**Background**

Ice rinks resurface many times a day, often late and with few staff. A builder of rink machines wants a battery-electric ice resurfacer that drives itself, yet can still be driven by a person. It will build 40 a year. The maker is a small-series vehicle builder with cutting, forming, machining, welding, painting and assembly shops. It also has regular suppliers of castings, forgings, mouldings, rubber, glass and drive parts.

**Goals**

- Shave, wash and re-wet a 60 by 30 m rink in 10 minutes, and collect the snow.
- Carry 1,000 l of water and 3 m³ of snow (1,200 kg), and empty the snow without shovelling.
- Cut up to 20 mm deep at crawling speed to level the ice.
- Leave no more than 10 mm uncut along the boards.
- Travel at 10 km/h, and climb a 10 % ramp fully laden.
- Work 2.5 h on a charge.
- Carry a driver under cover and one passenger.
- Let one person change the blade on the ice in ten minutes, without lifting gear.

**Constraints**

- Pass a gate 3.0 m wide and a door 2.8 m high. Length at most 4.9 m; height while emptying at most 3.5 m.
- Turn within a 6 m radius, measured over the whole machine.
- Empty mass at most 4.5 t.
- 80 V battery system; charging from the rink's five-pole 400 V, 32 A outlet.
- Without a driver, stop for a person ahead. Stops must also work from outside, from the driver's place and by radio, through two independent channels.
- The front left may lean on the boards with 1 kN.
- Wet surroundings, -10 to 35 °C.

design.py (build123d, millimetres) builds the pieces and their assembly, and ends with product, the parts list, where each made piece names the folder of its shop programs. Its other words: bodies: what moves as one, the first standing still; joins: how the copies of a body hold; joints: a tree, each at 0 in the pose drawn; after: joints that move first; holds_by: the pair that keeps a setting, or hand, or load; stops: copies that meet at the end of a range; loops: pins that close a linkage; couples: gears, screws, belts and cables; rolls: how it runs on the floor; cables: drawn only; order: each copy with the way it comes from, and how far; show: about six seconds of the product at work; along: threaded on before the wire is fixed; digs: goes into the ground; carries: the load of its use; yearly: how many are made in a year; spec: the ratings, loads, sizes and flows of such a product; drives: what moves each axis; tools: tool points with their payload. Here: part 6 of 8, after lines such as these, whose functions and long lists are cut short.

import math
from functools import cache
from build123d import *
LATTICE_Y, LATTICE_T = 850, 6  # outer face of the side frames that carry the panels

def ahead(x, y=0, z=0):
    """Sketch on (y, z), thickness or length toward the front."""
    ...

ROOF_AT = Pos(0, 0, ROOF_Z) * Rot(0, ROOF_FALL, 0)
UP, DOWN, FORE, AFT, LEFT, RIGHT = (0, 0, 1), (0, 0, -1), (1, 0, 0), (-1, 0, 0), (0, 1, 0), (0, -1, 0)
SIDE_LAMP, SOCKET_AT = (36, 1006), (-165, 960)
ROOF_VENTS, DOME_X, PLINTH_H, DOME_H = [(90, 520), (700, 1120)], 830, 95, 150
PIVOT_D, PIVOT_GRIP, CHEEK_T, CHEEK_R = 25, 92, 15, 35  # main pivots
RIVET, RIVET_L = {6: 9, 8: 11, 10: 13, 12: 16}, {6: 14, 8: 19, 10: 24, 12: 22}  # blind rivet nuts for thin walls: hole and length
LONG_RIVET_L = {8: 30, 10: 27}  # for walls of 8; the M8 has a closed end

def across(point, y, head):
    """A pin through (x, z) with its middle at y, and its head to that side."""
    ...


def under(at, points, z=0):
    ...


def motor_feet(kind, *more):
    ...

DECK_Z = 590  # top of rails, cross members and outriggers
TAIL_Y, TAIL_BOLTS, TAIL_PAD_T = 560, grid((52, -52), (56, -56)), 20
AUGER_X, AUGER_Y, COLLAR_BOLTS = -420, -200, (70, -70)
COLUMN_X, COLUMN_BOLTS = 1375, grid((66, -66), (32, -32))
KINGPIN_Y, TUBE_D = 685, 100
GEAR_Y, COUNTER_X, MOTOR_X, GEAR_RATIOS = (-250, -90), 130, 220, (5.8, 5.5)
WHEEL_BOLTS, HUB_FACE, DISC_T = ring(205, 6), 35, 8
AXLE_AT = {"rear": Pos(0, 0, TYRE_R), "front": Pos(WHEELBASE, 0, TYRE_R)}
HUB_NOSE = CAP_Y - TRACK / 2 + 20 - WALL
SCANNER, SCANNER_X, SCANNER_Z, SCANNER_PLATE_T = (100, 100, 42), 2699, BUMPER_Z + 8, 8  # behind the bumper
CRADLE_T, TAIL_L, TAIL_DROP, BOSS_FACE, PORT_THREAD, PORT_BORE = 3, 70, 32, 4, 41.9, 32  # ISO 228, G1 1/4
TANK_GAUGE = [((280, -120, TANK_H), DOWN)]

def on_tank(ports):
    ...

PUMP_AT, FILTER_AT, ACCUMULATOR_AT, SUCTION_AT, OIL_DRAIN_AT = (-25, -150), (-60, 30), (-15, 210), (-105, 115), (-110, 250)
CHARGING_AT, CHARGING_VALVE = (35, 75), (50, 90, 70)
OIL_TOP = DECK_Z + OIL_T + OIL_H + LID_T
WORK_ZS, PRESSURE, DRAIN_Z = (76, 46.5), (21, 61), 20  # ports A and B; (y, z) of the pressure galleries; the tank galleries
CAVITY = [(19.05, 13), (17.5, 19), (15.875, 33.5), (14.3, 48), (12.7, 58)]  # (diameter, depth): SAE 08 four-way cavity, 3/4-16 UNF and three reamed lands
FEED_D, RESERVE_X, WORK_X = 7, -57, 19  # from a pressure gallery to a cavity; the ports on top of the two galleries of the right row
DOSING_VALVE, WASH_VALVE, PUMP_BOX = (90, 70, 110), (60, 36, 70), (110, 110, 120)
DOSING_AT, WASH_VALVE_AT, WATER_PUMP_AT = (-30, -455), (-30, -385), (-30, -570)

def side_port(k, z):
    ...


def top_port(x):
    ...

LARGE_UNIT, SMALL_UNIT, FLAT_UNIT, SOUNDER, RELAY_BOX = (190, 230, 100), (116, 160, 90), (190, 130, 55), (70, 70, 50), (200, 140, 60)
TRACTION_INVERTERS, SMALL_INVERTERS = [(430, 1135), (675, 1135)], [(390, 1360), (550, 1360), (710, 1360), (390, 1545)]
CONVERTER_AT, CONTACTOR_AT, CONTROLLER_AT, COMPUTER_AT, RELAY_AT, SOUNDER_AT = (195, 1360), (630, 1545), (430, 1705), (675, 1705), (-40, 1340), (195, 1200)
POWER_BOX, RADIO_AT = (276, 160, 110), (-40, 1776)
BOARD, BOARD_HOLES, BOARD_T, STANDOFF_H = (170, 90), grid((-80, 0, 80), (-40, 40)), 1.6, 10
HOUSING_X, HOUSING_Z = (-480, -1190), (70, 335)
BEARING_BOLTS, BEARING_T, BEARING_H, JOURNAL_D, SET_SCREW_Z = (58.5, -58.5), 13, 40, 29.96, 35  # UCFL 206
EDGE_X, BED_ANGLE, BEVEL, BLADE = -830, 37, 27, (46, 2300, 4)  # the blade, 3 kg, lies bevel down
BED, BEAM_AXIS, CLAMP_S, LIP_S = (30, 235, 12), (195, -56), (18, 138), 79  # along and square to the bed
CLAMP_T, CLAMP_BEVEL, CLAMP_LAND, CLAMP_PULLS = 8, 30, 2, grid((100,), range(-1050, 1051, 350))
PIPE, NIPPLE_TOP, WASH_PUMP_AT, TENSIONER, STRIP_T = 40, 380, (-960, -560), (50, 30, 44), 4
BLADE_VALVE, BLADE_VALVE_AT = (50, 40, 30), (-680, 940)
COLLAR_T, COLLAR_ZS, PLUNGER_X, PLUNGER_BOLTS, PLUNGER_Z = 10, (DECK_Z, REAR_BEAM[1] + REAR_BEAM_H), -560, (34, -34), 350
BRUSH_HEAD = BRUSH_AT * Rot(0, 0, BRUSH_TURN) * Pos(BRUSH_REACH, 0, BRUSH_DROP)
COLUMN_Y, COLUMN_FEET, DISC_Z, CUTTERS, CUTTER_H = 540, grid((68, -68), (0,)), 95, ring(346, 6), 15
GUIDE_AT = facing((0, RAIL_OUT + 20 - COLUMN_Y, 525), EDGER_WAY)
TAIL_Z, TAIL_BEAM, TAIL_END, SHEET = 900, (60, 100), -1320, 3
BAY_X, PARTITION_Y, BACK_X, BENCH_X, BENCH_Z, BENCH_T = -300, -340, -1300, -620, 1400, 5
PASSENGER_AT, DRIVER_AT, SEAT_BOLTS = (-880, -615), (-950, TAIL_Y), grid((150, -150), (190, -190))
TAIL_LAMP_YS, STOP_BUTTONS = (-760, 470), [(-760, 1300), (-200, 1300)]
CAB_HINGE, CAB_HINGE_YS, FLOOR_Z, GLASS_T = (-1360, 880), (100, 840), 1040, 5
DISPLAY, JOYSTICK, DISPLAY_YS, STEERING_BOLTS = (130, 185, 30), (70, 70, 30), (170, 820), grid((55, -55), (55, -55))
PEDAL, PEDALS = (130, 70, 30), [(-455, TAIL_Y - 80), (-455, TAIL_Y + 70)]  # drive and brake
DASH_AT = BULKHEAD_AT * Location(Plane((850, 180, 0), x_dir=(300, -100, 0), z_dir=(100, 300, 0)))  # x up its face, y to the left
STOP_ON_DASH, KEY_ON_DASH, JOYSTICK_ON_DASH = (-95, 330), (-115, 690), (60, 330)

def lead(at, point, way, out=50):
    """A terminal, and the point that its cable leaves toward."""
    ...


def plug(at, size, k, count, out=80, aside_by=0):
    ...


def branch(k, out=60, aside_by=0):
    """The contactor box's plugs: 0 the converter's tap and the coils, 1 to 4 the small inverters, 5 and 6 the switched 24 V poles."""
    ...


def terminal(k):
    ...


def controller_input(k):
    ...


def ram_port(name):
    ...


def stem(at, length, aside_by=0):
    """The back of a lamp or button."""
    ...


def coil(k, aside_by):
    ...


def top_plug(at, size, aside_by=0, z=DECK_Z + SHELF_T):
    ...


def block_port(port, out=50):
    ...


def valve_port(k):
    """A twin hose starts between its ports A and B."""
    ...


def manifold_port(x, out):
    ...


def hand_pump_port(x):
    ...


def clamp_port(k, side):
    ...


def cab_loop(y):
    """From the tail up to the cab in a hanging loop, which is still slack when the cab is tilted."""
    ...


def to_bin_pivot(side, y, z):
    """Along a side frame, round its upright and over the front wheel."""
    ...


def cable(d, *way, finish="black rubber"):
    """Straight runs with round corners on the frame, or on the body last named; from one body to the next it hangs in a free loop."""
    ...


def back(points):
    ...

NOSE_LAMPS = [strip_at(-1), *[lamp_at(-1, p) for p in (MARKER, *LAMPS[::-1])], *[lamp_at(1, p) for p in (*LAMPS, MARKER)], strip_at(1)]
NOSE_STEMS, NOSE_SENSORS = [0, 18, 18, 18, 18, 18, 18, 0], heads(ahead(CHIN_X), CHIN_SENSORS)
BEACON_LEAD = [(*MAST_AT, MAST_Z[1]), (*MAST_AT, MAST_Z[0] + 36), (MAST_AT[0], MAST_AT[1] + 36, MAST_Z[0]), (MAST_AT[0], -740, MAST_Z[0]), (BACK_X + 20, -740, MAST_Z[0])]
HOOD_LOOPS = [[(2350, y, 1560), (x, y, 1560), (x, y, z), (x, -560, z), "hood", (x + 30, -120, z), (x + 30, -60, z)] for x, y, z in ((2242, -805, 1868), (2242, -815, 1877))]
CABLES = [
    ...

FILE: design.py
    # on to the clamp's cylinders, through a slot in the deck
    cable(6, "conditioner", *lead(Pos(*BLADE_VALVE_AT, HOUSING_Z[1]), (-12, -BLADE_VALVE[1] / 2, 18), RIGHT, 30), (-690, 890, 400), (-690, 940, 400), (-1160, 940, 400), (-1160, 940, 360),
          (-1160, 900, 360), (-1160, 900, 330), (-1160, 900, 280), "blade beam", (-1100, 1105, 120), (-1100, 1105, 50), (-1030, 1105, 15), (-995, 1105, 15), *back(clamp_port(0, -1))),
    *[cable(6, "blade beam", clamp_port(k, 1)[0], clamp_port(k + 1, -1)[0]) for k in range(len(CLAMP_PULLS) - 1)],
    # hand pump: from the tank, to the lift cylinders, and to the parking brake
    cable(12, *lead(Pos(*SUCTION_AT, OIL_TOP), (0, 0, 30), UP), (-280, 120, 1010), (-280, -80, 1010), (-1230, -80, 1010), (-1230, -270, 1010), (-1230, -270, 760), *back(hand_pump_port(30))),
    cable(8, *hand_pump_port(0), (-1250, -300, 760), (-1250, -300, 930), (-1250, -90, 930), (-160, -90, 930), (-160, 320, 930), (-20, 320, 930), (-20, 320, 650),
          *back(block_port(side_port(4, WORK_ZS[1]), 30))),

    cable(8, *hand_pump_port(-30), (-1230, -330, 760), (-1230, -330, 820), (-1230, -510, 820), (-280, -510, 820), (-280, -510, 740), (-140, -510, 740), (-140, -600, 740),
          *back(lead(AXLE_AT["rear"], (-105, -600, 0), AFT, 30))),
    # rear gallery to the steering valve in the cab, and its return
    cable(12, *block_port(top_port(RESERVE_X), 130), (-80, 500, 930), (-80, 580, 930), (-550, 580, 930), (-550, 500, 930), (-550, 500, 830), (-1220, 500, 830), (-1220, 500, 940), *cab_loop(300),
          (-350, 300, 980), (-350, 840, 980), (-430, 840, 980), (-430, 840, 1060), (-350, 840, 1060), (-350, 840, 1270), (-270, 840, 1270), (-270, 840, 1580), (-270, 950, 1580), (-270, 950, 1710),
          *back(lead(DASH_AT, (-20, TAIL_Y + 38, -80), LEFT))),
    cable(12, *block_port(side_port(1, DRAIN_Z)), (-100, 640, 770), (-100, 470, 770), (-1030, 470, 770), (-1030, 470, 940), (-1030, 330, 940), *cab_loop(330), (-780, 330, 980), (-780, 570, 980),
          (-860, 570, 980), (-860, 570, 1080), (-860, 810, 1080), (-320, 810, 1080), (-320, 810, 1420), (-240, 810, 1420), (-240, 940, 1420), (-240, 940, 1650), (-240, 470, 1650),
          *back(lead(DASH_AT, (20, TAIL_Y - 38, -80), RIGHT))),
    # on to the brake pedal, down the bulkhead
    cable(10, "cab", *lead(DASH_AT, (20, TAIL_Y + 38, -80), LEFT, 345), (-325, 943, 1062), (-325, 705, 1062), *back(lead(Pos(*PEDALS[1], FLOOR_Z + 4), (30, PEDAL[1] / 2, 18), LEFT, 40))),
    # rear axle's brakes to the pedal
    cable(8, *lead(AXLE_AT["rear"], (-105, 565, 0), AFT, 30), (-140, 560, 730), (-260, 560, 730), (-260, 490, 730), (-260, 490, 870), (-1050, 490, 870), (-1050, 490, 940), (-1050, 360, 940),
          *cab_loop(360), (-860, 360, 980), (-860, 540, 980), (-860, 540, 1060), (-780, 540, 1060), (-780, 800, 1060), (-480, 800, 1060),
          *back(lead(Pos(*PEDALS[1], FLOOR_Z + 4), (-30, PEDAL[1] / 2, 18), LEFT, 40))),
    # on to the front axle
    cable(8, *lead(AXLE_AT["rear"], (105, 565, 0), FORE, 30), (140, 440, 370), (1530, 440, 370), (1530, 0, 370), (1530, 0, 440), (1680, 0, 440), "front axle",
          *back(lead(AXLE_AT["front"], (-TUBE_D / 2, 0, 0), AFT))),
    # parking brake: oil releases it, through the valve on its case
    cable(8, *lead(Pos(*ACCUMULATOR_AT, OIL_TOP), (-18, -8, 13), AFT, 70), (-210, 200, 940), (-210, 200, 730), (-210, -560, 730), (-140, -560, 730),
          *back(lead(AXLE_AT["rear"], (-105, -565, 0), AFT, 30))),
    # steering by itself
    cable(12, *valve_port(2), (-60, 310, 710), (-160, 310, 710), (-160, 230, 710), (-240, 230, 710), (-240, 230, 480), (1640, 230, 480), (1640, 190, 480), (1640, 190, 440), "steering barrel",
          *back(ram_port("steering"))),
    # steering cylinder to the steering valve
    cable(14, "steering barrel", *ram_port("steering"), "frame", (1640, 240, 440), (1640, 240, 490), (-230, 240, 490), (-230, 240, 610), (-230, 430, 610), (-230, 430, 840), (-680, 430, 840),
          (-680, 430, 940), (-1010, 430, 940), (-1010, 270, 940), *cab_loop(270), (-980, 540, 980), (-980, 540, 1080), (-980, 310, 1080), (-370, 310, 1080), (-370, 310, 1260), (-270, 310, 1260),
          (-270, 310, 1560), (-270, 40, 1560), (-270, 40, 1710), *back(lead(DASH_AT, (-20, TAIL_Y - 38, -80), RIGHT))),
    # brush motor
    cable(14, *valve_port(8), (50, 400, 780), (50, 620, 780), (360, 620, 780), (360, 620, 550), (360, 450, 550), (360, 450, 430), (920, 450, 430), (920, 520, 430), (880, 520, 430), "brush arm",
          *back(lead(BRUSH_HEAD, (-38, 0, 125), AFT, 40))),
    # left lift cylinder
    cable(14, *valve_port(4), (-20, 400, 950), (-120, 400, 950), (-120, 210, 950), (-220, 210, 950), (-220, 210, 650), (-220, 300, 650), (-220, 300, 690), "left lift ram barrel",
          *back(ram_port("left lift ram"))),
    # right lift cylinder
    cable(14, *valve_port(4), (-20, 400, 950), (-120, 400, 950), (-120, 140, 950), (-250, 140, 950), (-250, 140, 650), (-150, 140, 650), (-150, -320, 650), (-220, -320, 650), (-220, -320, 690),
          "right lift ram barrel", *back(ram_port("right lift ram"))),
    # plunger
    cable(12, *valve_port(9), (50, 640, 850), (-120, 640, 850), (-120, 310, 850), (-120, 310, 770), (-200, 310, 770), (-200, -320, 770), (-560, -320, 770), (-560, -320, 870),
          *back(lead(Pos(PLUNGER_X, AUGER_Y, DECK_Z + COLLAR_T), (0, 0, 230), UP, 40))),
    # cab cylinder
    cable(12, *valve_port(5), (-20, 640, 780), (-20, 500, 780), (-20, 500, 930), (-580, 500, 930), (-580, 500, 850), (-1140, 500, 850), (-1140, 500, 950), (-1140, 560, 950), (-1100, 560, 950),
          "cab ram barrel", *back(ram_port("cab ram"))),
    # brush swing
    cable(12, *valve_port(7), (380, 640, 710), (380, 640, 490), (660, 640, 490), (660, 770, 490), (700, 770, 490), "brush ram barrel", *back(ram_port("brush ram"))),
    # left bin cylinder
    cable(14, *valve_port(6), (20, 400, 810), (20, 780, 810), (980, 780, 810), (980, 780, 650), (1020, 780, 650), "left bin ram barrel", *back(ram_port("left bin ram"))),
    # right bin cylinder
    cable(14, *valve_port(6), (20, 400, 990), (-130, 400, 990), (-130, -240, 990), (40, -240, 990), (40, -650, 990), (40, -650, 890), (380, -650, 890), (380, -650, 650), (380, -780, 650),
          (1020, -780, 650), "right bin ram barrel", *back(ram_port("right bin ram"))),
    # left hood cylinder, past the bin's pivot
    cable(12, *valve_port(3), (-60, 640, 820), (-60, 820, 820), (1460, 820, 820), (1460, 740, 820), (1640, 740, 820), (1640, 740, 950), (1640, 580, 950), (2350, 580, 950), (2350, 770, 950),
          (2320, 770, 950), "bin", (2320, 770, 1130), (2350, 770, 1130), (2350, 770, 1600), (2350, 690, 1600), (2350, 690, 1680), (2260, 690, 1680), (2260, 690, 1760), (2260, 770, 1760),
          (1700, 770, 1760), (1700, 770, 1690), (1740, 770, 1690), "left hood ram barrel", *back(ram_port("left hood ram"))),
    # right hood cylinder
    cable(12, *valve_port(3), (-60, 640, 820), (-60, 800, 820), (1150, 800, 820), (1150, 800, 510), (1520, 800, 510), (1520, 440, 510), (2460, 440, 510), (2460, 440, 870), (2460, -770, 870),
          (2460, -770, 950), (2320, -770, 950), "bin", (2320, -770, 1130), (2350, -770, 1130), (2350, -770, 1600), (2350, -690, 1600), (2350, -690, 1700), (2250, -690, 1700), (2250, -770, 1700),
          (1790, -770, 1700), (1790, -770, 1620), (1700, -770, 1620), (1700, -770, 1690), (1740, -770, 1690), "right hood ram barrel", *back(ram_port("right hood ram"))),
    # 24 V: converter to the relay board
    cable(10, *plug(CONVERTER_AT, SMALL_UNIT, 0, 3, 40), (-60, 110, 1300), (-60, 110, 1180), (60, 110, 1180), *back(terminal(0))),
    # converter to the contactors' auxiliary pole, and from it to the controller's outputs
    cable(8, *plug(CONVERTER_AT, SMALL_UNIT, 1, 3, 40, 6), (-60, -360, 1300), (-60, -360, 1410), (-60, -700, 1410), (-120, -700, 1410), (-120, -700, 1480), *back(branch(5, 40, -9))),
    cable(8, *branch(5, 40), (-80, -710, 1580), (-80, -380, 1580), (-80, -380, 1660), *back(plug(CONTROLLER_AT, FLAT_UNIT, 0, 4, 40, 9))),
    # from the same pole to the water pump
    cable(8, *branch(5, 40, 9), (-120, -720, 1480), (-120, -780, 1480), (-40, -780, 1480), (-40, -780, 1010), (-40, -610, 1010), *back(top_plug(WATER_PUMP_AT, PUMP_BOX, -6))),
    # key switch
    cable(6, *plug(CONVERTER_AT, SMALL_UNIT, 1, 3, 40, -6), (-300, -190, 1300), (-300, -80, 1300), (-1220, -80, 1300), (-1220, -80, 890), (-1220, 0, 890), (-1220, 0, 940), *cab_loop(180),
          (-340, 180, 980), (-340, 930, 980), (-390, 930, 980), (-390, 930, 1140), (-300, 930, 1140), (-300, 930, 1650), (-300, 690, 1650), *back(stem(DASH_AT * Pos(*KEY_ON_DASH), 18))),
    # controller
    cable(8, *terminal(1), (-30, 80, 1230), (-30, 80, 1430), (-30, -370, 1430), *back(plug(CONTROLLER_AT, FLAT_UNIT, 0, 4, 40))),
    # contactors' coils
    cable(6, *terminal(2), (60, 50, 1200), (60, -140, 1200), (-80, -140, 1200), (-80, -520, 1200), *back(branch(0, 40, 6))),
    # stop loop: radio stop, the controller's safety relays, rear buttons, then the one in the cab
    cable(6, *terminal(3), (-10, 30, 1230), (-10, 30, 1410), (-10, -30, 1410), (-10, -30, 1760), *back(plug(RADIO_AT, SOUNDER, 0, 1, 30, -6))),
    cable(6, *plug(RADIO_AT, SOUNDER, 0, 1, 30, 6), (-110, 30, 1760), (-110, 30, 1800), (-110, -360, 1800), (-110, -360, 1740), *back(controller_input(0))),
    cable(6, *controller_input(1), (-270, -380, 1740), (-270, -380, 1670), (-270, -780, 1670), (-270, -780, 850), (-270, -740, 850), (-300, -740, 850), (-1220, -740, 850), (-1220, -740, 1300),
          *back(stem(under(ahead(BACK_X - SHEET), STOP_BUTTONS)[0], 18, 4))),
    # second button
    cable(6, *stem(under(ahead(BACK_X - SHEET), STOP_BUTTONS)[0], 18, -4), (-1260, -360, 1300), (-1220, -360, 1300), (-1220, -360, 880), (-1220, -290, 880), (-1220, -290, 1300),
          (-1260, -290, 1300), *back(stem(under(ahead(BACK_X - SHEET), STOP_BUTTONS)[1], 18, 4))),
    # third button
    cable(6, *stem(under(ahead(BACK_X - SHEET), STOP_BUTTONS)[1], 18, -4), (-1260, -200, 940), (-1220, -200, 940), (-1220, -200, 880), (-1220, 140, 880), (-1220, 140, 940), *cab_loop(210),
          (-980, 210, 1010), (-380, 210, 1010), (-380, 210, 970), (-380, 950, 970), (-420, 950, 970), (-420, 950, 1100), (-340, 950, 1100), (-340, 950, 1480), (-280, 950, 1480), (-280, 950, 1670),
          (-280, 330, 1670), *back(stem(DASH_AT * Pos(*STOP_ON_DASH), 18))),
    # safety scanner
    cable(6, *controller_input(2), (-20, -300, 1740), (120, -300, 1740), (120, -300, 1050), (160, -300, 1050), (160, -300, 1010), (2450, -300, 1010), (2450, -300, 470), (2620, -300, 470),
          (2620, -300, 250), *back(lead(Pos(SCANNER_X, 0, SCANNER_Z - 30), (-SCANNER[1] / 2, 0, 0), AFT, 30))),
    # distance sensors, past the bin's pivot and the hood's hinge
    cable(6, *controller_input(3), (-20, -820, 1740), (-20, -820, 930), *to_bin_pivot(-1, 825, 930), "bin", (2320, -815, 1130), (2350, -815, 1130), *HOOD_LOOPS[1], (2270, -30, 1880),
          (2270, -30, 1800), (2610, -30, 1800), (2610, -30, 1240), (2830, -30, 1240), (2830, -30, 980), (2830, -260, 980), *back(stem(NOSE_SENSORS[0], 22, 4))),
    cable(4, "hood", *stem(NOSE_SENSORS[0], 22, -4), (2830, -270, 470), (2830, 270, 470), *back(stem(NOSE_SENSORS[1], 22, 4))),
    # water level
    cable(6, *controller_input(4), (-20, -460, 1670), (-20, -300, 1670), (110, -300, 1670), (110, -300, 1020), (110, -120, 1020), *back(lead(on_tank(TANK_GAUGE)[0], (-22, 0, 20), AFT, 30))),
    # filling and drain valves
    cable(6, *controller_input(5), (-260, -480, 1740), (-260, -80, 1740), (-260, -80, 520), (-260, 0, 520), (180, 0, 520), (180, 0, 560), *back(manifold_port(5, 30))),
    # oil pressure
    cable(6, *controller_input(6), (-20, -500, 1790), (40, -500, 1790), (40, -320, 1790), (40, -320, 1140), (40, 50, 1140), *back(top_plug(CHARGING_AT, CHARGING_VALVE, 0, OIL_TOP))),
    # front lamps, past the bin's pivot and the hood's hinge
    cable(8, *terminal(4), (60, 10, 990), (60, -500, 990), (60, -500, 920), (140, -500, 920), (140, -820, 920), *to_bin_pivot(-1, 812, 918), "bin", (2320, -805, 1130), (2350, -805, 1130),
          *HOOD_LOOPS[0], (2270, -60, 1810), (2630, -60, 1810), (2630, -60, 1230), (2740, -60, 1230), *back(stem(NOSE_LAMPS[0], NOSE_STEMS[0], 3))),
    # on to the next
    cable(4, "hood", *stem(NOSE_LAMPS[0], NOSE_STEMS[0], -3), (2720, -460, 1220), (2720, -540, 1220), (2720, -540, 700), (2720, -620, 700), *back(stem(NOSE_LAMPS[1], NOSE_STEMS[1], 3))),
    # on to the next
    cable(4, "hood", *stem(NOSE_LAMPS[1], NOSE_STEMS[1], -3), (2790, -620, 650), (2720, -620, 650), (2720, -470, 650), (2810, -470, 650), *back(stem(NOSE_LAMPS[2], NOSE_STEMS[2], 3))),
    # on to the next
    cable(4, "hood", *stem(NOSE_LAMPS[2], NOSE_STEMS[2], -3), (2810, -480, 540), *back(stem(NOSE_LAMPS[3], NOSE_STEMS[3], 3))),
    # on to the next
    cable(4, "hood", *stem(NOSE_LAMPS[3], NOSE_STEMS[3], -3), (2780, -470, 540), (2780, 470, 540), *back(stem(NOSE_LAMPS[4], NOSE_STEMS[4], 3))),
    # on to the next
    cable(4, "hood", *stem(NOSE_LAMPS[4], NOSE_STEMS[4], -3), (2810, 500, 540), (2810, 500, 680), *back(stem(NOSE_LAMPS[5], NOSE_STEMS[5], 3))),
    # on to the next
    cable(4, "hood", *stem(NOSE_LAMPS[5], NOSE_STEMS[5], -3), (2720, 470, 680), (2720, 620, 680), (2790, 620, 680), *back(stem(NOSE_LAMPS[6], NOSE_STEMS[6], 3))),
    # on to the next
    cable(4, "hood", *stem(NOSE_LAMPS[6], NOSE_STEMS[6], -3), (2720, 620, 700), (2720, 500, 700), (2720, 500, 1230), (2720, 460, 1230), *back(stem(NOSE_LAMPS[7], NOSE_STEMS[7], 3))),
    # wash pump, by the contactors' second auxiliary pole
    cable(8, *terminal(7), (-30, -30, 1230), (-30, -30, 1420), (-30, -740, 1420), (-120, -740, 1420), (-120, -740, 1480), *back(branch(6, 40, -6))),
    cable(8, *branch(6, 40, 6), (-80, -760, 780), (-80, -660, 780), (-860, -660, 780), (-860, -660, 740), "conditioner", *back(top_plug(WASH_PUMP_AT, PUMP_BOX, 0, HOUSING_Z[1]))),
    # right tail lamp
    cable(6, *terminal(5), (0, 0, 1230), (0, 0, 1180), (0, -180, 1180), (-280, -180, 1180), (-280, -640, 1180), (-280, -640, 850), (-1220, -640, 850),
          *back(lead(Pos(TAIL_END + 22, TAIL_LAMP_YS[0], TAIL_Z - 46), (0, 0, 0), FORE, 80))),
    # left tail lamp
    cable(6, *lead(Pos(TAIL_END + 22, TAIL_LAMP_YS[0], TAIL_Z - 54), (0, 0, 0), FORE, 80), (-1220, -760, 780), (-1270, -760, 780), (-1270, 470, 780), (-1220, 470, 780),
          *back(lead(Pos(TAIL_END + 22, TAIL_LAMP_YS[1], TAIL_Z - 50), (0, 0, 0), FORE, 80))),
    # beacon, up its mast
    cable(6, *terminal(5), (20, 0, 1230), (20, 0, 1170), (-50, 0, 1170), (-50, -800, 1170), (-280, -800, 1170), (-280, -800, 1060), (-600, -800, 1060), (-600, -800, 1430), (-1280, -800, 1430),
          (-1280, -800, 1600), *back(BEACON_LEAD)),
    # side lamp
    cable(6, *terminal(5), (60, 0, 1160), (0, 0, 1160), (0, 280, 1160), (40, 280, 1160), (40, 280, 1010), *back(stem(across(SIDE_LAMP, LATTICE_Y, 1), 18))),
    # sounder
    cable(6, *terminal(6), (-20, -10, 1230), (-20, -10, 1320), *back(plug(SOUNDER_AT, SOUNDER, 0, 1, 40))),
    # the parking brake's valve
    cable(6, *terminal(2), (-60, 50, 1230), (-60, 50, 1170), (-60, -560, 1170), (-60, -560, 890), (140, -560, 890), *back(lead(AXLE_AT["rear"], (105, -565, 0), FORE, 30))),
    # CAN: controller to the navigation computer
    cable(8, *plug(CONTROLLER_AT, FLAT_UNIT, 3, 4, 40, 6), *back(plug(COMPUTER_AT, FLAT_UNIT, 0, 4, 40))),
    # CAN: controller to the inverters, from one to the next
    cable(6, *plug(CONTROLLER_AT, FLAT_UNIT, 3, 4, 40, -6), (-50, -480, 1660), (-50, -480, 1480), *back(plug(SMALL_INVERTERS[3], SMALL_UNIT, 0, 3, 25, 6))),
    cable(6, *plug(SMALL_INVERTERS[3], SMALL_UNIT, 0, 3, 25, -6), *back(plug(SMALL_INVERTERS[0], SMALL_UNIT, 0, 3, 25, -6))),
    cable(6, *plug(SMALL_INVERTERS[0], SMALL_UNIT, 0, 3, 25, 6), *back(plug(SMALL_INVERTERS[1], SMALL_UNIT, 0, 3, 25, -6))),
    cable(6, *plug(SMALL_INVERTERS[1], SMALL_UNIT, 0, 3, 25, 6), *back(plug(SMALL_INVERTERS[2], SMALL_UNIT, 0, 3, 25, -6))),
    cable(6, *plug(SMALL_INVERTERS[2], SMALL_UNIT, 0, 3, 25, 6), (-80, -680, 1300), (-80, -680, 1040), (-80, -720, 1040), *back(plug(TRACTION_INVERTERS[1], LARGE_UNIT, 2, 3, 25))),
    cable(6, *plug(TRACTION_INVERTERS[1], LARGE_UNIT, 0, 3, 25), *back(plug(TRACTION_INVERTERS[0], LARGE_UNIT, 2, 3, 25))),
    # solenoid valves
    cable(8, *plug(CONTROLLER_AT, FLAT_UNIT, 1, 4, 40, -6), (-30, -400, 1550), (-30, -70, 1550), (-100, -70, 1550), (-100, -70, 1030), (-100, 480, 1030), (-100, 480, 790), *back(coil(2, -4))),
    *[cable(4, *coil(a, 4), *back(coil(b, -4))) for a, b in zip((2, 4, 6, 8, 9, 7, 5), (4, 6, 8, 9, 7, 5, 3))],
    # wash valve
    cable(6, *plug(CONTROLLER_AT, FLAT_UNIT, 1, 4, 40, 6), (-50, -420, 1660), (-50, -420, 1180), (-50, -330, 1180), (-90, -330, 1180), (-90, -330, 710), (-90, -380, 710),
          *back(top_plug(WASH_VALVE_AT, WASH_VALVE, -6))),
    # on to the dosing valve
    cable(5, *top_plug(WASH_VALVE_AT, WASH_VALVE, 6), (-20, -380, 750), (-20, -470, 750), *back(top_plug(DOSING_AT, DOSING_VALVE, -6))),
    # on to the water pump's driver
    cable(5, *top_plug(DOSING_AT, DOSING_VALVE, 6), (-20, -470, 780), (-20, -610, 780), *back(top_plug(WATER_PUMP_AT, PUMP_BOX, 6))),
    # blade depth
    cable(8, *plug(CONTROLLER_AT, FLAT_UNIT, 2, 4, 40, -8), (-270, -440, 1660), (-270, -340, 1660), (-270, -340, 1110), (-270, 660, 1110), (-270, 660, 860), (-560, 660, 860), (-560, 660, 780),
          (-560, 660, 740), "depth actuator barrel", *back(ram_port("depth actuator"))),
    # edger column
    cable(8, *plug(CONTROLLER_AT, FLAT_UNIT, 2, 4, 40, 8), (-60, -460, 1660), (-60, -460, 1540), (-60, -810, 1540), (-60, -810, 890), (480, -810, 890), (480, -810, 420), (480, 440, 420),
          (1480, 440, 420), (1480, 440, 510), *back(lead(Pos(COLUMN_X, COLUMN_Y) * GUIDE_AT, (40, 0, 30), FORE, 70))),
    # antenna
    cable(6, *plug(COMPUTER_AT, FLAT_UNIT, 1, 4, 40), (-70, -660, 1660), (-70, -660, 1560), (-70, 180, 1560), (60, 180, 1560), (60, 180, 960), (60, 820, 960), (60, 820, 920),
          *to_bin_pivot(1, 800, 920), "bin", (2320, 800, 1130), (2380, 800, 1130),
          (2380, 750, 1130), (2380, 750, 1450), (130, 750, 1450), (130, 200, 1450), (130, 200, 2010), (830, 200, 2010), *back(lead(ROOF_AT, (DOME_X, 0, PLINTH_H), DOWN, 50))),
    # cab: screens, joystick, pedal and seat switch
    cable(8, *plug(COMPUTER_AT, FLAT_UNIT, 2, 4, 40), (-250, -700, 1660), (-250, -480, 1660), (-250, -480, 1050), (-600, -480, 1050), (-600, -480, 800), (-1240, -480, 800), (-1240, 220, 800),
          (-1240, 220, 890), (-1240, 330, 890), (-1240, 330, 830), (-1240, 360, 830), (-1240, 360, 870), "cab", (-1240, 360, 990), (-1240, 360, 1000), (-730, 360, 1000), (-730, 360, 940),
          (-730, 100, 940), (-730, 100, 1010), (-730, -40, 1010), (-730, -40, 1760), (-290, -40, 1760), *back(stem(DASH_AT * Pos(0, DISPLAY_YS[0]), 0, 6))),
    # joystick
    cable(6, "cab", *stem(DASH_AT * Pos(0, DISPLAY_YS[0]), 0, -6), (-300, 330, 1750), (-260, 330, 1750), *back(stem(DASH_AT * Pos(*JOYSTICK_ON_DASH), 0, 6))),
    # second screen
    cable(6, "cab", *stem(DASH_AT * Pos(*JOYSTICK_ON_DASH), 0, -6), (-270, 530, 1800), (-190, 530, 1800), (-190, 820, 1800), (-190, 820, 1760), *back(stem(DASH_AT * Pos(0, DISPLAY_YS[1]), 0, 6))),
    # drive pedal
    cable(6, "cab", *stem(DASH_AT * Pos(0, DISPLAY_YS[1]), 0, -6), (-298, 935, 1756), (-350, 935, 1062), (-350, 415, 1062),
          *back(lead(Pos(*PEDALS[0], FLOOR_Z + 4), (30, -PEDAL[1] / 2, 18), RIGHT, 30))),
    # seat switch
    cable(5, "cab", *lead(Pos(*PEDALS[0], FLOOR_Z + 4), (-30, -PEDAL[1] / 2, 18), RIGHT, 30), (-480, 360, 1060), (-700, 360, 1060), (-700, 360, 1430),
          *back(lead(Pos(*DRIVER_AT, BENCH_Z), (0, -160, 28), RIGHT, 40))),
]

product = {
    "name": "Self-driving battery-electric ice resurfacer",
    "yearly": 40,
    "pieces": {
        "Left rail": {"folder": "left_rail", "material": "structural steel S355", "finish": "black paint"},
        "Rear cross member": {"folder": "rear_cross_member", "material": "structural steel S355", "finish": "black paint"},
        "Tank cross member": {"folder": "tank_cross_member", "material": "structural steel S355", "finish": "black paint"},
        "Manifold cross member": {"folder": "manifold_cross_member", "material": "structural steel S355", "finish": "black paint"},
        "Cross member": {"folder": "cross_member", "material": "structural steel S355", "finish": "black paint"},
        "Right rail": {"folder": "right_rail", "material": "structural steel S355", "finish": "black paint"},
        "Rock cheek": {"folder": "rock_cheek", "material": "structural steel S355", "finish": "black paint"},
        "Outrigger": {"folder": "outrigger", "material": "structural steel S355", "finish": "black paint"},
        "Ram outrigger": {"folder": "ram_outrigger", "material": "structural steel S355", "finish": "black paint"},
        "Rail cap": {"folder": "rail_cap", "material": "mild steel S235", "finish": "black paint"},
        "Arm cheek": {"folder": "arm_cheek", "material": "structural steel S355", "finish": "black paint"},
        "Link cheek": {"folder": "link_cheek", "material": "structural steel S355", "finish": "black paint"},
        "Bumper hanger": {"folder": "bumper_hanger", "material": "mild steel S235", "finish": "black paint"},
        "Hanger gusset": {"folder": "hanger_gusset", "material": "mild steel S235", "finish": "black paint"},
        "Axle seat": {"folder": "axle_seat", "material": "mild steel S235", "finish": "black paint"},
        "Battery seat": {"folder": "battery_seat", "material": "mild steel S235", "finish": "black paint"},
        "Valve shelf": {"folder": "valve_shelf", "material": "mild steel S235", "finish": "black paint"},
        "Water shelf": {"folder": "water_shelf", "material": "mild steel S235", "finish": "black paint"},
        "Rear post": {"folder": "rear_post", "material": "structural steel S355", "finish": "black paint"},
        "Hoop post": {"folder": "hoop_post", "material": "structural steel S355", "finish": "black paint"},
        "Front post": {"folder": "front_post", "material": "structural steel S355", "finish": "black paint"},
        "Rear beam": {"folder": "rear_beam", "material": "structural steel S355", "finish": "black paint"},
        "Hoop beam": {"folder": "hoop_beam", "material": "structural steel S355", "finish": "black paint"},
        "Front beam": {"folder": "front_beam", "material": "structural steel S355", "finish": "black paint"},
        "Tail pad": {"folder": "tail_pad", "material": "mild steel S235", "finish": "black paint"},
        "Panel post": {"folder": "panel_post", "material": "structural steel S355", "finish": "black paint"},
        "Lift lug": {"folder": "lift_lug", "material": "mild steel S235", "finish": "black paint"},
        "Bin cheek": {"folder": "bin_cheek", "material": "structural steel S355", "finish": "black paint"},
        "Lug": {"folder": "lug", "material": "mild steel S235", "finish": "black paint"},
        "Lower brush cheek": {"folder": "lower_brush_cheek", "material": "mild steel S235", "finish": "black paint"},
        "Upper brush cheek": {"folder": "upper_brush_cheek", "material": "mild steel S235", "finish": "black paint"},
        "Brush ram lug": {"folder": "brush_ram_lug", "material": "mild steel S235", "finish": "black paint"},
        "Rear upright": {"folder": "rear_upright", "material": "structural steel S355", "finish": "black paint"},
        "Front upright": {"folder": "front_upright", "material": "structural steel S355", "finish": "black paint"},
        "Left side frame": {"folder": "left_side_frame", "material": "mild steel S235", "finish": "black paint"},
        "Right side frame": {"folder": "right_side_frame", "material": "mild steel S235", "finish": "black paint"},
        "Axle buffer": {"bought": "rubber buffer 50 x 56 x 12.5", "material": "rubber", "finish": "black rubber", "grams": 60},
        "Rest pad": {"folder": "rest_pad", "material": "rubber NBR", "finish": "black rubber"},
        "Rivet nut M8": {"bought": "blind rivet nut M8, flush head, knurled, grip 3 to 5.5", "material": "stainless steel 304", "finish": "stainless steel", "threads": [{"male": False, "d": 8, "pitch": 1.25, "from": [0, 0, 0], "to": [0, 0, -RIVET_L[8]]}]},
        "Rivet nut M10": {"bought": "blind rivet nut M10, flush head, knurled, grip 3.5 to 6", "material": "stainless steel 304", "finish": "stainless steel", "threads": [{"male": False, "d": 10, "pitch": 1.5, "from": [0, 0, 0], "to": [0, 0, -RIVET_L[10]]}]},
        "Long rivet nut M10": {"bought": "blind rivet nut M10, flush head, knurled, grip 6 to 9", "material": "stainless steel 304", "finish": "stainless steel", "threads": [{"male": False, "d": 10, "pitch": 1.5, "from": [0, 0, 0], "to": [0, 0, -LONG_RIVET_L[10]]}]},
        "Long rivet nut M8": {"bought": "blind rivet nut M8, flush head, knurled, closed end, grip 6 to 9", "material": "stainless steel 304", "finish": "stainless steel", "threads": [{"male": False, "d": 8, "pitch": 1.25, "from": [0, 0, 0], "to": [0, 0, 2 - LONG_RIVET_L[8]]}]},
        "Earth stud": {"bought": "earthing stud M6 with nut and toothed washer", "material": "brass", "finish": "brass", "grams": 14, "threads": [{"male": True, "d": 6, "pitch": 1, "from": [0, 0, 0], "to": [0, 0, -6]}]},
        "Bin prop": {"folder": "bin_prop", "material": "mild steel S235", "finish": "red paint"},
        "Hood prop": {"folder": "hood_prop", "material": "mild steel S235", "finish": "red paint"},
        "Cab prop": {"folder": "cab_prop", "material": "mild steel S235", "finish": "red paint"},
        "Prop knob": {"bought": "star knob M8 x 50, nylon patch", "material": "PA6", "finish": "black plastic", "grams": 45, "threads": [{"male": True, "d": 8, "pitch": 1.25, "from": [0, 0, 0], "to": [0, 0, -50]}]},
        "Rear axle": {"bought": "drive axle with differential, 32:1 gearbox, oil-immersed brakes and, at the rear, a spring-applied parking brake", "material": "cast iron", "finish": "black paint", "grams": 105000, "threads": [{"male": False, "d": 10, "pitch": 1.5, "from": [MOTOR_X + x, GEAR_Y[1], z], "to": [MOTOR_X + x, GEAR_Y[1] - 17, z]} for x, z in motor_feet("traction")]},
        "Differential": {"bought": "drive axle with differential, 32:1 gearbox, oil-immersed brakes and, at the rear, a spring-applied parking brake", "material": "steel", "finish": "steel", "grams": 24000},
        "Countershaft": {"bought": "drive axle with differential, 32:1 gearbox, oil-immersed brakes and, at the rear, a spring-applied parking brake", "material": "steel", "finish": "steel", "grams": 5500},
        "Input pinion": {"bought": "drive axle with differential, 32:1 gearbox, oil-immersed brakes and, at the rear, a spring-applied parking brake", "material": "steel", "finish": "steel", "grams": 500},
        "Hub bearing": {"bought": "drive axle with differential, 32:1 gearbox, oil-immersed brakes and, at the rear, a spring-applied parking brake", "material": "steel", "finish": "steel", "grams": 750},
        "Hub": {"bought": "drive axle with differential, 32:1 gearbox, oil-immersed brakes and, at the rear, a spring-applied parking brake", "material": "steel", "finish": "steel", "grams": 14000, "threads": [{"male": False, "d": 16, "pitch": 2, "from": [x, y, HUB_FACE], "to": [x, y, HUB_FACE - 20]} for x, y in WHEEL_BOLTS] + [{"male": False, "d": 10, "pitch": 1.5, "from": [0, 0, HUB_NOSE], "to": [0, 0, HUB_NOSE - 24]}]},
        "Bolt M12x35, thread lock": {"bought": "ISO4017 M12x35", "finish": "zinc steel"},
        "Traction stator": {"bought": "asynchronous traction motor 80 V 9.5 kW 3000 rpm with encoder", "material": "steel", "finish": "#77797c paint", "grams": 42000},
        "Traction rotor": {"bought": "asynchronous traction motor 80 V 9.5 kW 3000 rpm with encoder", "material": "steel", "finish": "steel", "grams": 21000},
        "Bolt M10x30, thread lock": {"bought": "ISO4017 M10x30", "finish": "zinc steel"},
        "Front axle": {"bought": "drive axle with differential, 32:1 gearbox, oil-immersed brakes and, at the rear, a spring-applied parking brake", "material": "cast iron", "finish": "black paint", "grams": 95000, "threads": [{"male": False, "d": 10, "pitch": 1.5, "from": [MOTOR_X + x, GEAR_Y[1], z], "to": [MOTOR_X + x, GEAR_Y[1] - 17, z]} for x, z in motor_feet("traction")]},
        "Left knuckle": {"bought": "drive axle with differential, 32:1 gearbox, oil-immersed brakes and, at the rear, a spring-applied parking brake", "material": "steel", "finish": "black paint", "grams": 7400},
        "Right knuckle": {"bought": "drive axle with differential, 32:1 gearbox, oil-immersed brakes and, at the rear, a spring-applied parking brake", "material": "steel", "finish": "black paint", "grams": 7200},
        "Tie rod": {"bought": "drive axle with differential, 32:1 gearbox, oil-immersed brakes and, at the rear, a spring-applied parking brake", "material": "steel", "finish": "zinc steel", "grams": 4500},
        "Axle bush": {"bought": "flanged bush 45 x 55 x 50, bronze with graphite plugs", "material": "phosphor bronze", "finish": "bronze", "grams": 380},
        "Axle pin": {"folder": "axle_pin", "material": "alloy steel 42CrMo4", "finish": "zinc steel"},
        "Lock nut M20": {"bought": "ISO7040 M20"},
        "Steering ram barrel": {"bought": "hydraulic cylinder 40/20, stroke 122, 160 bar, with position sensor", "material": "steel", "finish": "black paint", "grams": 2100},
        "Steering ram rod": {"bought": "hydraulic cylinder 40/20, stroke 122, 160 bar, with position sensor", "material": "steel", "finish": "chrome", "grams": 1200},
        "Cylinder pin": {"folder": "cylinder_pin", "material": "alloy steel 42CrMo4", "finish": "zinc steel"},
        "Clip": {"bought": "DIN6799 12"},
        "Rim": {"bought": "steel wheel 16 inch with spiked tyre 225/75 R16C", "material": "steel", "finish": "#cfd2d4 paint", "grams": 15000},
        "Tyre": {"bought": "steel wheel 16 inch with spiked tyre 225/75 R16C", "material": "rubber", "finish": "black rubber", "grams": 17000},
        "Bolt M16x25": {"bought": "ISO4017 M16x25", "finish": "zinc steel"},
        "Hubcap": {"folder": "hubcap", "material": "ABS", "finish": "chrome"},
        "Cap knob": {"bought": "domed knob M10, nylon patch", "material": "PA6", "finish": "black plastic", "grams": 70, "threads": [{"male": True, "d": 10, "pitch": 1.5, "from": [0, 0, 0], "to": [0, 0, -20]}]},
        "Battery": {"bought": "lithium iron phosphate battery 80 V 560 Ah with battery management and fuse", "material": "steel", "finish": "black paint", "grams": 520000},
        "Bolt M12x25, thread lock": {"bought": "ISO4017 M12x25", "finish": "zinc steel"},
        "Oil tank floor": {"folder": "oil_tank_floor", "material": "mild steel S235", "finish": "#a6a7a5 paint"},
        "Oil tank wall": {"folder": "oil_tank_wall", "material": "mild steel S235", "finish": "#a6a7a5 paint"},
        "Oil tank lid": {"folder": "oil_tank_lid", "material": "mild steel S235", "finish": "#a6a7a5 paint"},
        "Bolt M8x25, thread lock": {"bought": "ISO4017 M8x25", "finish": "zinc steel"},
        "Power unit": {"bought": "hydraulic power unit: asynchronous motor 80 V 4 kW with gear pump 8 cm3, 160 bar", "material": "steel", "finish": "#77797c paint", "grams": 24000},
        "Bolt M10x25, thread lock": {"bought": "ISO4017 M10x25", "finish": "zinc steel"},
        "Return filter": {"bought": "return filter 20 um with breather, filler cap and dipstick", "material": "PA6", "finish": "black plastic", "grams": 900, "threads": [{"male": True, "d": 20, "pitch": 1.5, "from": [0, 0, 0], "to": [0, 0, -12]}]},
        "Accumulator": {"bought": "diaphragm accumulator 2 l, 210 bar, precharged to 60 bar", "material": "steel", "finish": "black paint", "grams": 6600, "threads": [{"male": True, "d": 12, "pitch": 1.75, "from": [0, 0, 0], "to": [0, 0, -12]}]},
        "Suction pipe": {"bought": "suction pipe with strainer on an M20 bulkhead fitting", "material": "steel", "finish": "zinc steel", "grams": 260, "threads": [{"male": True, "d": 20, "pitch": 1.5, "from": [0, 0, 0], "to": [0, 0, -12]}]},
        "Charging valve": {"bought": "accumulator charging valve with priority flow, check valve, 160 bar relief and pressure sensor", "material": "steel", "finish": "zinc steel", "grams": 2100},
        "Hand pump": {"bought": "emergency hand pump 160 bar with selector and release valve", "material": "steel", "finish": "#8c2318 paint", "grams": 3200},
        "Screw M6x12, thread lock": {"bought": "ISO7380 M6x12", "material": "stainless steel 304", "finish": "stainless steel"},
        "Valve block": {"folder": "valve_block", "material": "aluminium 6061-T6", "finish": "aluminium"},
        "Relief valve": {"bought": "cartridge relief valve, set to 160 bar", "material": "steel", "finish": "zinc steel", "grams": 190, "threads": [{"male": True, "d": CAVITY[0][0], "pitch": 25.4 / 16, "from": [0, 0, 0], "to": [0, 0, -10]}]},
        "Reducing valve": {"bought": "cartridge reducing and relieving valve, set to 40 bar", "material": "steel", "finish": "zinc steel", "grams": 190, "threads": [{"male": True, "d": CAVITY[0][0], "pitch": 25.4 / 16, "from": [0, 0, 0], "to": [0, 0, -10]}]},
        "Solenoid valve": {"bought": "proportional 4/3 cartridge valve 24 V 20 W, 210 bar", "material": "steel", "finish": "black paint", "grams": 380, "threads": [{"male": True, "d": CAVITY[0][0], "pitch": 25.4 / 16, "from": [0, 0, 0], "to": [0, 0, -10]}]},
        "Lowering valve": {"bought": "proportional 4/3 cartridge valve 24 V 20 W, 210 bar, with pressure control to 25 bar on its lowering port", "material": "steel", "finish": "black paint", "grams": 380, "threads": [{"male": True, "d": CAVITY[0][0], "pitch": 25.4 / 16, "from": [0, 0, 0], "to": [0, 0, -10]}]},
        "Plug": {"bought": "port plug M14 x 1.5 with sealing ring", "material": "steel", "finish": "zinc steel", "grams": 20, "threads": [{"male": True, "d": 14, "pitch": 1.5, "from": [0, 0, 0], "to": [0, 0, -12]}]},
        "Expander plug": {"bought": "expander sealing plug 7 x 10, 350 bar", "material": "steel", "finish": "zinc steel", "grams": 3},
        "Bolt M10x100, thread lock": {"bought": "ISO4017 M10x100", "finish": "zinc steel"},
        "Dosing valve": {"bought": "motorised water valve 1 inch, 24 V 15 W, shut without current", "material": "brass", "finish": "brass", "grams": 2100},
        "Wash valve": {"bought": "solenoid water valve 24 V 10 W, shut without current", "material": "brass", "finish": "brass", "grams": 600},
        "Water pump": {"bought": "self-priming brushless water pump 24 V 250 W, 100 l/min at 0.8 bar, with driver and fuse", "material": "steel", "finish": "black paint", "grams": 4800},
        "Electrics panel": {"folder": "electrics_panel", "material": "aluminium 5052-H32", "finish": "aluminium"},
        "Traction inverter": {"bought": "inverter 80 V 350 A peak, CAN, IP65", "material": "aluminium", "finish": "aluminium", "grams": 5200},
        "Auxiliary inverter": {"bought": "inverter 80 V 120 A peak, CAN, IP65", "material": "aluminium", "finish": "aluminium", "grams": 1900},
        "Converter": {"bought": "DC converter 80 V to 24 V 50 A with enable input and current limit", "material": "aluminium", "finish": "black paint", "grams": 1800},
        "Contactor box": {"bought": "power distribution box 80 V: 500 A fuse, two 600 A contactors in series (coils 24 V, precharge, two auxiliary poles), branch fuses 2 x 200 A and 4 x 63 A, and a fused 20 A tap ahead of the contacts", "material": "PA6", "finish": "black plastic", "grams": 6800},
        "Charger": {"bought": "isolated battery charger, 400 V three-phase to 80 V 80 A, with fuses", "material": "aluminium", "finish": "aluminium", "grams": 5200},
        "Controller": {"bought": "programmable safety controller 24 V, CAN, with valve outputs", "material": "aluminium", "finish": "aluminium", "grams": 1400},
        "Navigation computer": {"bought": "navigation computer 24 V 40 W with inertial sensor", "material": "aluminium", "finish": "black paint", "grams": 1700},
        "Sounder": {"bought": "warning sounder 24 V 3 W", "material": "PA6", "finish": "black plastic", "grams": 250},
        "Board pillar": {"bought": "hexagon pillar M3 x 10, male and female", "material": "brass", "finish": "brass", "grams": 1, "threads": [{"male": True, "d": 3, "pitch": 0.5, "from": [0, 0, 0], "to": [0, 0, -5]}, {"male": False, "d": 3, "pitch": 0.5, "from": [0, 0, STANDOFF_H], "to": [0, 0, STANDOFF_H - 7]}]},
        "Relay board": {"folder": "relay_board", "material": "FR4", "finish": "green"},
        "Screw M3x6, nylon patch": {"bought": "ISO7045 M3x6", "material": "stainless steel 304", "finish": "stainless steel"},
        "Relay cover": {"bought": "flanged enclosure cover 200 x 140 x 60", "material": "PC", "finish": "light grey plastic", "grams": 260},
        "Radio stop receiver": {"bought": "radio emergency stop receiver 24 V 2 W, two channels, stops when its signal is lost", "material": "PA6", "finish": "black plastic", "grams": 300},
        "Brush lever": {"folder": "brush_lever", "material": "stainless steel 304", "finish": "stainless steel"},
        "Pivot boss": {"folder": "pivot_boss", "material": "mild steel S235", "finish": "black paint"},
        "Brush arm": {"folder": "brush_arm", "material": "stainless steel 304", "finish": "stainless steel"},
        "Brush plate": {"folder": "brush_plate", "material": "stainless steel 304", "finish": "stainless steel"},
        "Pivot bush": {"folder": "pivot_bush", "material": "phosphor bronze", "finish": "bronze"},
        "Brush motor": {"bought": "orbital hydraulic motor 50 cm3, 160 bar", "material": "steel", "finish": "black paint", "grams": 4500},
        "Brush shaft": {"bought": "orbital hydraulic motor 50 cm3, 160 bar", "material": "steel", "finish": "steel", "grams": 900},
        "Brush": {"bought": "side brush 400, polypropylene bristles", "material": "PP", "finish": "white plastic", "grams": 2200},
        "Spring pin": {"bought": "slotted spring pin ISO 8752, 8 by 50", "material": "stainless spring steel 301", "finish": "stainless steel"},
        "Pivot pin": {"folder": "pivot_pin", "material": "alloy steel 42CrMo4", "finish": "zinc steel", "threads": [{"male": True, "d": 20, "pitch": 2.5, "from": [0, 0, -PIVOT_GRIP / 2 - 27], "to": [0, 0, -PIVOT_GRIP / 2 - 4]}]},
        "Brush ram barrel": {"bought": "hydraulic cylinder 32/20, stroke 94, 160 bar", "material": "steel", "finish": "black paint", "grams": 1600},
        "Brush ram rod": {"bought": "hydraulic cylinder 32/20, stroke 94, 160 bar", "material": "steel", "finish": "chrome", "grams": 700},
        "Edger column": {"bought": "electric linear actuator with guide and sprung carriage, 24 V 2 kN, stroke 170, self-locking, with position sensor", "material": "aluminium", "finish": "aluminium", "grams": 6500},
        "Edger slide": {"bought": "electric linear actuator with guide and sprung carriage, 24 V 2 kN, stroke 170, self-locking, with position sensor", "material": "aluminium", "finish": "aluminium", "grams": 3000},
        "Edger deck": {"folder": "edger_deck", "material": "stainless steel 304", "finish": "stainless steel"},
        "Edger guard": {"folder": "edger_guard", "material": "stainless steel 304", "finish": "stainless steel"},
        "Edger shield": {"folder": "edger_shield", "material": "stainless steel 304", "finish": "stainless steel"},
        "Edger skirt": {"bought": "polyurethane skirting strip 35 x 4, cut to length", "material": "TPU", "finish": "#b9772a plastic", "grams": 190},
        "Board roller": {"bought": "stud-type guide roller 32 x 55 on an M8 stud, thread lock", "material": "acetal", "finish": "white plastic", "grams": 110, "threads": [{"male": True, "d": 8, "pitch": 1.25, "from": [0, 0, 0], "to": [0, 0, -10]}]},
        "Edger stator": {"bought": "asynchronous motor 80 V 1.9 kW 1850 rpm with encoder and 32 N m spring brake", "material": "steel", "finish": "#77797c paint", "grams": 12000},
        "Edger rotor": {"bought": "asynchronous motor 80 V 1.9 kW 1850 rpm with encoder and 32 N m spring brake", "material": "steel", "finish": "steel", "grams": 6000},

        "Edger disc": {"folder": "edger_disc", "material": "stainless steel 304", "finish": "stainless steel"},
        "Edger hub": {"folder": "edger_hub", "material": "stainless steel 304", "finish": "stainless steel"},
        "Cutter": {"bought": "round carbide cutter 40 on M8 screw, thread lock", "material": "steel", "finish": "steel", "grams": 99, "threads": [{"male": True, "d": 8, "pitch": 1.25, "from": [0, 0, 0], "to": [0, 0, -11]}]},
        "Bin ram barrel": {"bought": "hydraulic cylinder 50/25, stroke 548, 160 bar, with load-holding valve and position sensor", "material": "steel", "finish": "black paint", "grams": 5700},
        "Bin ram rod": {"bought": "hydraulic cylinder 50/25, stroke 548, 160 bar, with load-holding valve and position sensor", "material": "steel", "finish": "chrome", "grams": 2333},
        "Tank cradle": {"folder": "tank_cradle", "material": "mild steel S235", "finish": "black paint"},
        "Left water tank": {"folder": "left_water_tank", "material": "HDPE", "finish": "black plastic"},
        "Tank boss": {"bought": "spin-weld tank boss G1 1/4, polyethylene", "material": "HDPE", "finish": "black plastic", "threads": [{"male": False, "d": PORT_THREAD, "pitch": 2.31, "from": [0, 0, 0], "to": [0, 0, -16]}]},
        "Right water tank": {"folder": "right_water_tank", "material": "HDPE", "finish": "black plastic"},
        "Hose tail": {"bought": "swivel elbow G1 1/4 with a tail for a 38 mm hose, with thread sealant", "material": "PP", "finish": "black plastic", "threads": [{"male": True, "d": PORT_THREAD, "pitch": 2.31, "from": [0, 0, 0], "to": [0, 0, -14]}]},
        "Level sensor": {"bought": "capacitive level probe 24 V, G1 1/4", "material": "PP", "finish": "black plastic", "grams": 190, "threads": [{"male": True, "d": PORT_THREAD, "pitch": 2.31, "from": [0, 0, 0], "to": [0, 0, -14]}]},
        "Water manifold": {"bought": "water manifold with filling valve and drain valve, 24 V 10 W, both shut without current", "material": "PA6", "finish": "black plastic", "grams": 900},
        "Breather": {"bought": "tank breather and overflow G1 1/4", "material": "PP", "finish": "black plastic", "threads": [{"male": True, "d": PORT_THREAD, "pitch": 2.31, "from": [0, 0, 0], "to": [0, 0, -14]}]},
        "Tank strap": {"folder": "tank_strap", "material": "stainless steel 304", "finish": "stainless steel"},
        "Bin floor": {"folder": "bin_floor", "material": "mild steel S235", "finish": "dark grey paint"},
        "Bin runner": {"folder": "bin_runner", "material": "structural steel S355", "finish": "dark grey paint"},
        "Bin rib": {"folder": "bin_rib", "material": "structural steel S355", "finish": "dark grey paint"},
        "Outer bin rib": {"folder": "outer_bin_rib", "material": "structural steel S355", "finish": "dark grey paint"},
        "Bin eye": {"folder": "bin_eye", "material": "mild steel S235", "finish": "dark grey paint"},
        "Bin back": {"folder": "bin_back", "material": "mild steel S235", "finish": "dark grey paint"},
        "Bin sill": {"folder": "bin_sill", "material": "mild steel S235", "finish": "dark grey paint"},
        "Bin side": {"folder": "bin_side", "material": "mild steel S235", "finish": "dark grey paint"},
        "Bin side rail": {"folder": "bin_side_rail", "material": "structural steel S355", "finish": "dark grey paint"},
        "Left top rail": {"folder": "left_top_rail", "material": "structural steel S355", "finish": "dark grey paint"},
        "Right top rail": {"folder": "right_top_rail", "material": "structural steel S355", "finish": "dark grey paint"},
        "Bin brow": {"folder": "bin_brow", "material": "structural steel S355", "finish": "dark grey paint"},
        "Hood hinge lug": {"folder": "hood_hinge_lug", "material": "mild steel S235", "finish": "dark grey paint"},
        "Bin liner": {"folder": "bin_liner", "material": "HDPE", "finish": "white plastic"},
        "Wide washer": {"bought": "wide washer ISO 7093, 8.4 by 24", "material": "stainless steel 304", "finish": "stainless steel"},
        "Screw M8x25, thread lock": {"bought": "ISO7380 M8x25", "material": "stainless steel 304", "finish": "stainless steel"},
        "Hood ram barrel": {"bought": "hydraulic cylinder 32/20, stroke 348, 160 bar, with load-holding valve and position sensor", "material": "steel", "finish": "black paint", "grams": 2800},
        "Hood ram rod": {"bought": "hydraulic cylinder 32/20, stroke 348, 160 bar, with load-holding valve and position sensor", "material": "steel", "finish": "chrome", "grams": 1000},
        "Auger casing": {"folder": "auger_casing", "material": "stainless steel 304", "finish": "stainless steel"},
        "Upper collar": {"folder": "upper_collar", "material": "stainless steel 304", "finish": "stainless steel"},
        "Lower collar": {"folder": "lower_collar", "material": "stainless steel 304", "finish": "stainless steel"},
        "Casing foot": {"folder": "casing_foot", "material": "stainless steel 304", "finish": "stainless steel"},
        "Casing flange": {"folder": "casing_flange", "material": "stainless steel 304", "finish": "stainless steel"},
        "Spout strip": {"folder": "spout_strip", "material": "stainless steel 304", "finish": "stainless steel"},
        "Spout side": {"folder": "spout_side", "material": "stainless steel 304", "finish": "stainless steel"},
        "Wash outlet": {"folder": "wash_outlet", "material": "stainless steel 304", "finish": "stainless steel"},
        "Flange bearing": {"bought": "stainless flange bearing UCFL 206, sealed", "material": "stainless steel 304", "finish": "stainless steel", "grams": 750},
        "Bearing ring": {"bought": "stainless flange bearing UCFL 206, sealed", "material": "steel", "finish": "steel", "grams": 200, "threads": [{"male": False, "d": 6, "pitch": 1, "from": [0, -22, SET_SCREW_Z], "to": [0, -15, SET_SCREW_Z]}]},
        "Plunger barrel": {"bought": "hydraulic cylinder 32/20, stroke 150, flange mounted, rod end M12 with thread lock", "material": "steel", "finish": "black paint", "grams": 1100},
        "Plunger rod": {"bought": "hydraulic cylinder 32/20, stroke 150, flange mounted, rod end M12 with thread lock", "material": "steel", "finish": "chrome", "grams": 1100, "threads": [{"male": True, "d": 12, "pitch": 1.75, "from": [0, 0, PLUNGER_Z + 10 - DECK_Z], "to": [0, 0, PLUNGER_Z - 8 - DECK_Z]}]},
        "Plunger shoe": {"folder": "plunger_shoe", "material": "stainless steel 304", "finish": "stainless steel"},
        "Riser core": {"folder": "riser_core", "material": "stainless steel 304", "finish": "stainless steel"},
        "Riser flight": {"folder": "riser_flight", "material": "stainless steel 304", "finish": "stainless steel"},
        "Thrower": {"folder": "thrower", "material": "stainless steel 304", "finish": "stainless steel"},
        "Balance weight": {"folder": "balance_weight", "material": "stainless steel 304", "finish": "stainless steel"},
        "Riser foot": {"folder": "riser_foot", "material": "stainless steel 304", "finish": "stainless steel"},
        "Riser coupling": {"folder": "riser_coupling", "material": "stainless steel 304", "finish": "stainless steel"},
        "Vertical auger stator": {"bought": "asynchronous motor 80 V 4 kW 1450 rpm with encoder", "material": "steel", "finish": "#77797c paint", "grams": 18000},
        "Vertical auger rotor": {"bought": "asynchronous motor 80 V 4 kW 1450 rpm with encoder", "material": "steel", "finish": "steel", "grams": 9000},
        "Set screw, thread lock": {"bought": "ISO4026 M6x6", "material": "stainless steel 304", "finish": "stainless steel"},
        "Housing": {"folder": "housing", "material": "stainless steel 304", "finish": "stainless steel"},
        "Backbone": {"folder": "backbone", "material": "stainless steel 304", "finish": "stainless steel"},
        "Arm hitch": {"folder": "arm_hitch", "material": "stainless steel 304", "finish": "stainless steel"},
        "Link hitch": {"folder": "link_hitch", "material": "stainless steel 304", "finish": "stainless steel"},
        "Actuator lug": {"folder": "actuator_lug", "material": "stainless steel 304", "finish": "stainless steel"},
        "Trough rib": {"folder": "trough_rib", "material": "stainless steel 304", "finish": "stainless steel"},
        "Auger trough": {"folder": "auger_trough", "material": "stainless steel 304", "finish": "stainless steel"},
        "Left end plate": {"folder": "left_end_plate", "material": "stainless steel 304", "finish": "stainless steel"},
        "Step rib": {"folder": "step_rib", "material": "stainless steel 304", "finish": "stainless steel"},
        "Wash bar": {"folder": "wash_bar", "material": "stainless steel 304", "finish": "stainless steel"},
        "Suction bar": {"folder": "suction_bar", "material": "stainless steel 304", "finish": "stainless steel"},
        "Water bar": {"folder": "water_bar", "material": "stainless steel 304", "finish": "stainless steel"},
        "Spray hood": {"folder": "spray_hood", "material": "stainless steel 304", "finish": "stainless steel"},
        "Towel bar": {"folder": "towel_bar", "material": "stainless steel 304", "finish": "stainless steel"},
        "Short nipple": {"folder": "short_nipple", "material": "stainless steel 304", "finish": "stainless steel"},
        "Long nipple": {"folder": "long_nipple", "material": "stainless steel 304", "finish": "stainless steel"},
        "Right end plate": {"folder": "right_end_plate", "material": "stainless steel 304", "finish": "stainless steel"},
        "Cover post": {"folder": "cover_post", "material": "stainless steel 304", "finish": "stainless steel"},
        "Cross auger tube": {"folder": "cross_auger_tube", "material": "stainless steel 304", "finish": "stainless steel"},
        "Paddle": {"folder": "paddle", "material": "stainless steel 304", "finish": "stainless steel"},
        "Left flight": {"folder": "left_flight", "material": "stainless steel 304", "finish": "stainless steel"},
        "Left stub": {"folder": "left_stub", "material": "stainless steel 304", "finish": "stainless steel"},
        "Right flight": {"folder": "right_flight", "material": "stainless steel 304", "finish": "stainless steel"},
        "Right stub": {"folder": "right_stub", "material": "stainless steel 304", "finish": "stainless steel"},
        "Bolt M12x40": {"bought": "ISO4017 M12x40", "finish": "zinc steel"},
        "Lock nut M12": {"bought": "ISO7040 M12"},
        "Blade bed": {"folder": "blade_bed", "material": "stainless steel 304", "finish": "stainless steel"},
        "Blade heel": {"folder": "blade_heel", "material": "stainless steel 304", "finish": "stainless steel"},
        "Blade stop": {"folder": "blade_stop", "material": "stainless steel 304", "finish": "stainless steel"},
        "Beam tube": {"folder": "beam_tube", "material": "stainless steel 304", "finish": "stainless steel"},
        "Beam end": {"folder": "beam_end", "material": "stainless steel 304", "finish": "stainless steel"},
        "Depth lever": {"folder": "depth_lever", "material": "stainless steel 304", "finish": "stainless steel"},
        "Blade": {"folder": "blade", "material": "tool steel O1", "finish": "steel"},
        "Blade clamp": {"folder": "blade_clamp", "material": "stainless steel 304", "finish": "stainless steel"},
        "Snow lip": {"folder": "snow_lip", "material": "stainless steel 304", "finish": "stainless steel"},
        "Clamp cylinder": {"bought": "spring clamping cylinder 5 kN, released by oil at 100 bar, rod M10 with thread lock", "material": "stainless steel 304", "finish": "stainless steel", "grams": 230, "threads": [{"male": True, "d": 10, "pitch": 1.5, "from": [0, 0, 0], "to": [0, 0, -BED[2] - BLADE[2] - CLAMP_T]}]},
        "Levelling slide": {"folder": "levelling_slide", "material": "stainless steel 304", "finish": "stainless steel"},
        "Bolt M10x20, nylon patch": {"bought": "ISO4017 M10x20", "material": "stainless steel 304", "finish": "stainless steel"},
        "Levelling screw": {"bought": "ISO4017 M10x35", "material": "stainless steel 304", "finish": "stainless steel"},
        "Blade valve": {"bought": "hand lever valve 3/2, 210 bar, with detent", "material": "steel", "finish": "red paint", "grams": 450},
        "Shoulder screw": {"bought": "shoulder screw 16 x 20, M12, thread lock", "material": "stainless steel 304", "finish": "stainless steel", "grams": 70, "threads": [{"male": True, "d": 12, "pitch": 1.75, "from": [0, 0, 0], "to": [0, 0, -18]}]},
        "Cross auger stator": {"bought": "asynchronous motor 80 V 3 kW 1450 rpm with encoder", "material": "steel", "finish": "#77797c paint", "grams": 15000},
        "Cross auger rotor": {"bought": "asynchronous motor 80 V 3 kW 1450 rpm with encoder", "material": "steel", "finish": "steel", "grams": 7500},
        "Motor sprocket": {"bought": "sprocket 08B, 17 teeth", "material": "steel", "finish": "steel", "grams": 410},
        "Auger sprocket": {"bought": "sprocket 08B, 34 teeth", "material": "steel", "finish": "steel", "grams": 980},
        "Chain": {"bought": "roller chain 08B-1, 85 links with a cranked one", "material": "steel", "finish": "blackened steel", "grams": 750},
        "Chain tensioner": {"bought": "sprung chain tensioner with a plastic shoe, for 08B", "material": "PA6", "finish": "black plastic", "grams": 160},
        "Left runner": {"folder": "left_runner", "material": "HDPE", "finish": "white plastic"},
        "Right runner": {"folder": "right_runner", "material": "HDPE", "finish": "white plastic"},
        "Chain cover": {"folder": "chain_cover", "material": "stainless steel 304", "finish": "#a9aaa8 stainless steel"},
        "Chain cover rim": {"folder": "chain_cover_rim", "material": "stainless steel 304", "finish": "stainless steel"},
        "Rivet nut M6": {"bought": "blind rivet nut M6, flush head, knurled", "material": "stainless steel 304", "finish": "stainless steel", "threads": [{"male": False, "d": 6, "pitch": 1, "from": [0, 0, 0], "to": [0, 0, -RIVET_L[6]]}]},
        "Squeegee": {"folder": "squeegee", "material": "rubber EPDM", "finish": "black rubber"},
        "Clamp strip": {"folder": "clamp_strip", "material": "stainless steel 304", "finish": "stainless steel"},
        "Towel": {"folder": "towel", "material": "felt", "finish": "light grey felt"},
